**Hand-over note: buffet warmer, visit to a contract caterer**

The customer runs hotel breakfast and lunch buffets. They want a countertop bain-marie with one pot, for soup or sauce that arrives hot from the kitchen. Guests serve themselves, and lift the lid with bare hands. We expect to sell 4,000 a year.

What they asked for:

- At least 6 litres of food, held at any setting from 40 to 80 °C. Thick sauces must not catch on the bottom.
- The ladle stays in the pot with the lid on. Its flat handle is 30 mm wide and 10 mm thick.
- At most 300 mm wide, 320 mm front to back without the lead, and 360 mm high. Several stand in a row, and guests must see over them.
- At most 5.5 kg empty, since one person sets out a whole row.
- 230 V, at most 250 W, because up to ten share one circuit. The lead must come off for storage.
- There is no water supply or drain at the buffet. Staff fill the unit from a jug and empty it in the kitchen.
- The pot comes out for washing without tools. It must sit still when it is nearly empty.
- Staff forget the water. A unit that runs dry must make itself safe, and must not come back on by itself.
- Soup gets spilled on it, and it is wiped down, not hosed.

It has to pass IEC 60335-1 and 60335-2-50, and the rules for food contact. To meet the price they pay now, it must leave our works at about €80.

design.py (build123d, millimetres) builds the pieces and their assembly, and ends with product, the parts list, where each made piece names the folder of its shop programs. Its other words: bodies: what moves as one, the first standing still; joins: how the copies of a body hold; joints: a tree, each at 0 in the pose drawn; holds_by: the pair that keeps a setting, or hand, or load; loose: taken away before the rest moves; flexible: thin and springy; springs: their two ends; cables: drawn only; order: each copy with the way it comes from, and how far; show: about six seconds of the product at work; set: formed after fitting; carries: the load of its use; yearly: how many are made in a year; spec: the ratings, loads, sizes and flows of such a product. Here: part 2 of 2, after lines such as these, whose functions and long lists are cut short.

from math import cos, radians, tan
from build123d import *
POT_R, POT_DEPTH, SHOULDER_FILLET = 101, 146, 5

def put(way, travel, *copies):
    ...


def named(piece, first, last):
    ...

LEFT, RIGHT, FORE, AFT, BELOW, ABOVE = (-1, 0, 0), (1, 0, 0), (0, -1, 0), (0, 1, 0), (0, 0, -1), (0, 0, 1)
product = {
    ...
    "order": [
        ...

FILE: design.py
        {"group": "rear half", "steps": [
            {"put": ["Rear housing-1"]},
            put(ABOVE, 20, *named("Weld nut", 4, 5)),
            put(LEFT, 20, "Weld nut-6"),
            put(FORE, 20, *named("Weld nut", 7, 8), "Weld stud-5"),
        ]},
        put((1, 1, 0), 380, "@rear half"),
        put(FORE, 45, "Zero mark-1", "Lamp-1"),
        put(AFT, 45, "Lamp nut-1"),
        put(AFT, 20, "Inlet gasket-1"),
        put(AFT, 40, "Mains inlet-1"),

        put(AFT, 20, *named("Case screw", 7, 8)),
        *[put(FORE, 20, copy) for copy in ("Earth terminal-2", "Earth terminal-3", "Nut-5")],
        put(AFT, 40, "Thermostat-1", "Thermostat shaft-1"),
        put(FORE, 30, "Shaft seal-1", *named("Screw", 1, 2)),
        {"group": "moulded dial", "steps": [{"put": ["Dial bush-1", "Dial clip-1"]}, put(FORE, 30, "Dial-1")]},  # moulded round the bush, not slid on
        put(FORE, 30, "@moulded dial"),
        {"group": "pressure plate", "steps": [{"put": ["Holding plate-1"]}, put(BELOW, 20, "Spring plate-1")]},
        {"group": "bridge", "steps": [{"put": ["Bracket-1"]}, put(ABOVE, 40, "Spring plate-2")]},
        {"group": "spreader", "steps": [
            {"put": ["Heat spreader-1"]},
            put(ABOVE, 20, *named("Protector stud", 1, 2)),
            put(BELOW, 20, "Boil-dry protector-1", "Reset button-1"),
            put(BELOW, 20, *named("Protector nut", 1, 2)),
        ]},
        {"group": "cover", "steps": [{"put": ["Top cover-1"]}, put(ABOVE, 60, "Guard ring-1")]},
        {"group": "well", "steps": [
            {"put": ["Water well-1"]},
            put(BELOW, 20, *named("Weld stud", 1, 4)),
            put(BELOW, 200, "@cover"),
            put(BELOW, 30, "@spreader"),
            put(BELOW, 30, "Heater-1"),
            put(BELOW, 30, "@pressure plate"),
            put(BELOW, 30, "Spring-1"),
            put(BELOW, 50, "@bridge"),
            put(BELOW, 20, *named("Nut", 1, 2)),
        ]},
        put(ABOVE, 220, "@well"),
        put(LEFT, 20, "Case screw-5"),
        put(RIGHT, 20, "Case screw-6"),
        # The earth lead reaches its stud on the well only now, from below
        # The bulb came in with the thermostat and is only laid in place now, when the leads are pushed on too
        *[put(BELOW, 70, copy) for copy in ("Earth terminal-1", "Nut-4", "Thermostat bulb-1", "Bulb clip-1", "Nut-3")],
        {"group": "base", "steps": [
            {"put": ["Bottom plate-1"]},
            put(ABOVE, 20, *named("Weld nut", 9, 12)),
            *[put(BELOW, 30, *named(piece, 1, 4)) for piece in ("Foot", "Foot sleeve", "Foot washer")],
            put(BELOW, 30, *named("Case screw", 9, 12)),
        ]},
        put(BELOW, 30, "@base"),
        put(BELOW, 20, *named("Case screw", 1, 4)),
        *[{"group": f"handle {k}", "steps": [{"put": [f"Pot handle-{k}"]}, put((s, s, 0), 40, f"Pot grip-{k}")]} for k, s in ((1, -1), (2, 1))],  # moulded round the strap, not slid on
        {"group": "pot", "steps": [{"put": ["Pot-1"]}, put((-1, -1, 0), 40, "@handle 1"), put((1, 1, 0), 40, "@handle 2")]},
        put(ABOVE, 180, "@pot"),
        {"group": "knob", "steps": [{"put": ["Knob insert-1"]}, put(ABOVE, 20, "Lid knob-1")]},  # moulded round the insert, not slid on
        {"group": "lid", "steps": [{"put": ["Lid-1"]}, put(ABOVE, 20, "@knob"), put(BELOW, 20, "Washer-1"), put(BELOW, 20, "Knob screw, thread lock-1")]},
        put(ABOVE, 40, "@lid"),
    ],
    "show": [
        {"move": {"pot": POT_DEPTH + 20}, "seconds": 1.2},
        {"move": {"pot": 0}, "seconds": 1.2},
        {"move": {"dial": 275}, "seconds": 1.2},
        {"light": True, "seconds": 0.8},
        {"move": {"lid": 70}, "seconds": 1},
        {"move": {"lid": 0}, "seconds": 0.8},
    ],
    "carries": [{"on": ["Pot-1"], "newtons": 70}],
    "spec": {"volts": 230, "watts": 200, "hot": {"Heater-1": 140}, "size": [286, 295, 319], "grams": 5260},
}
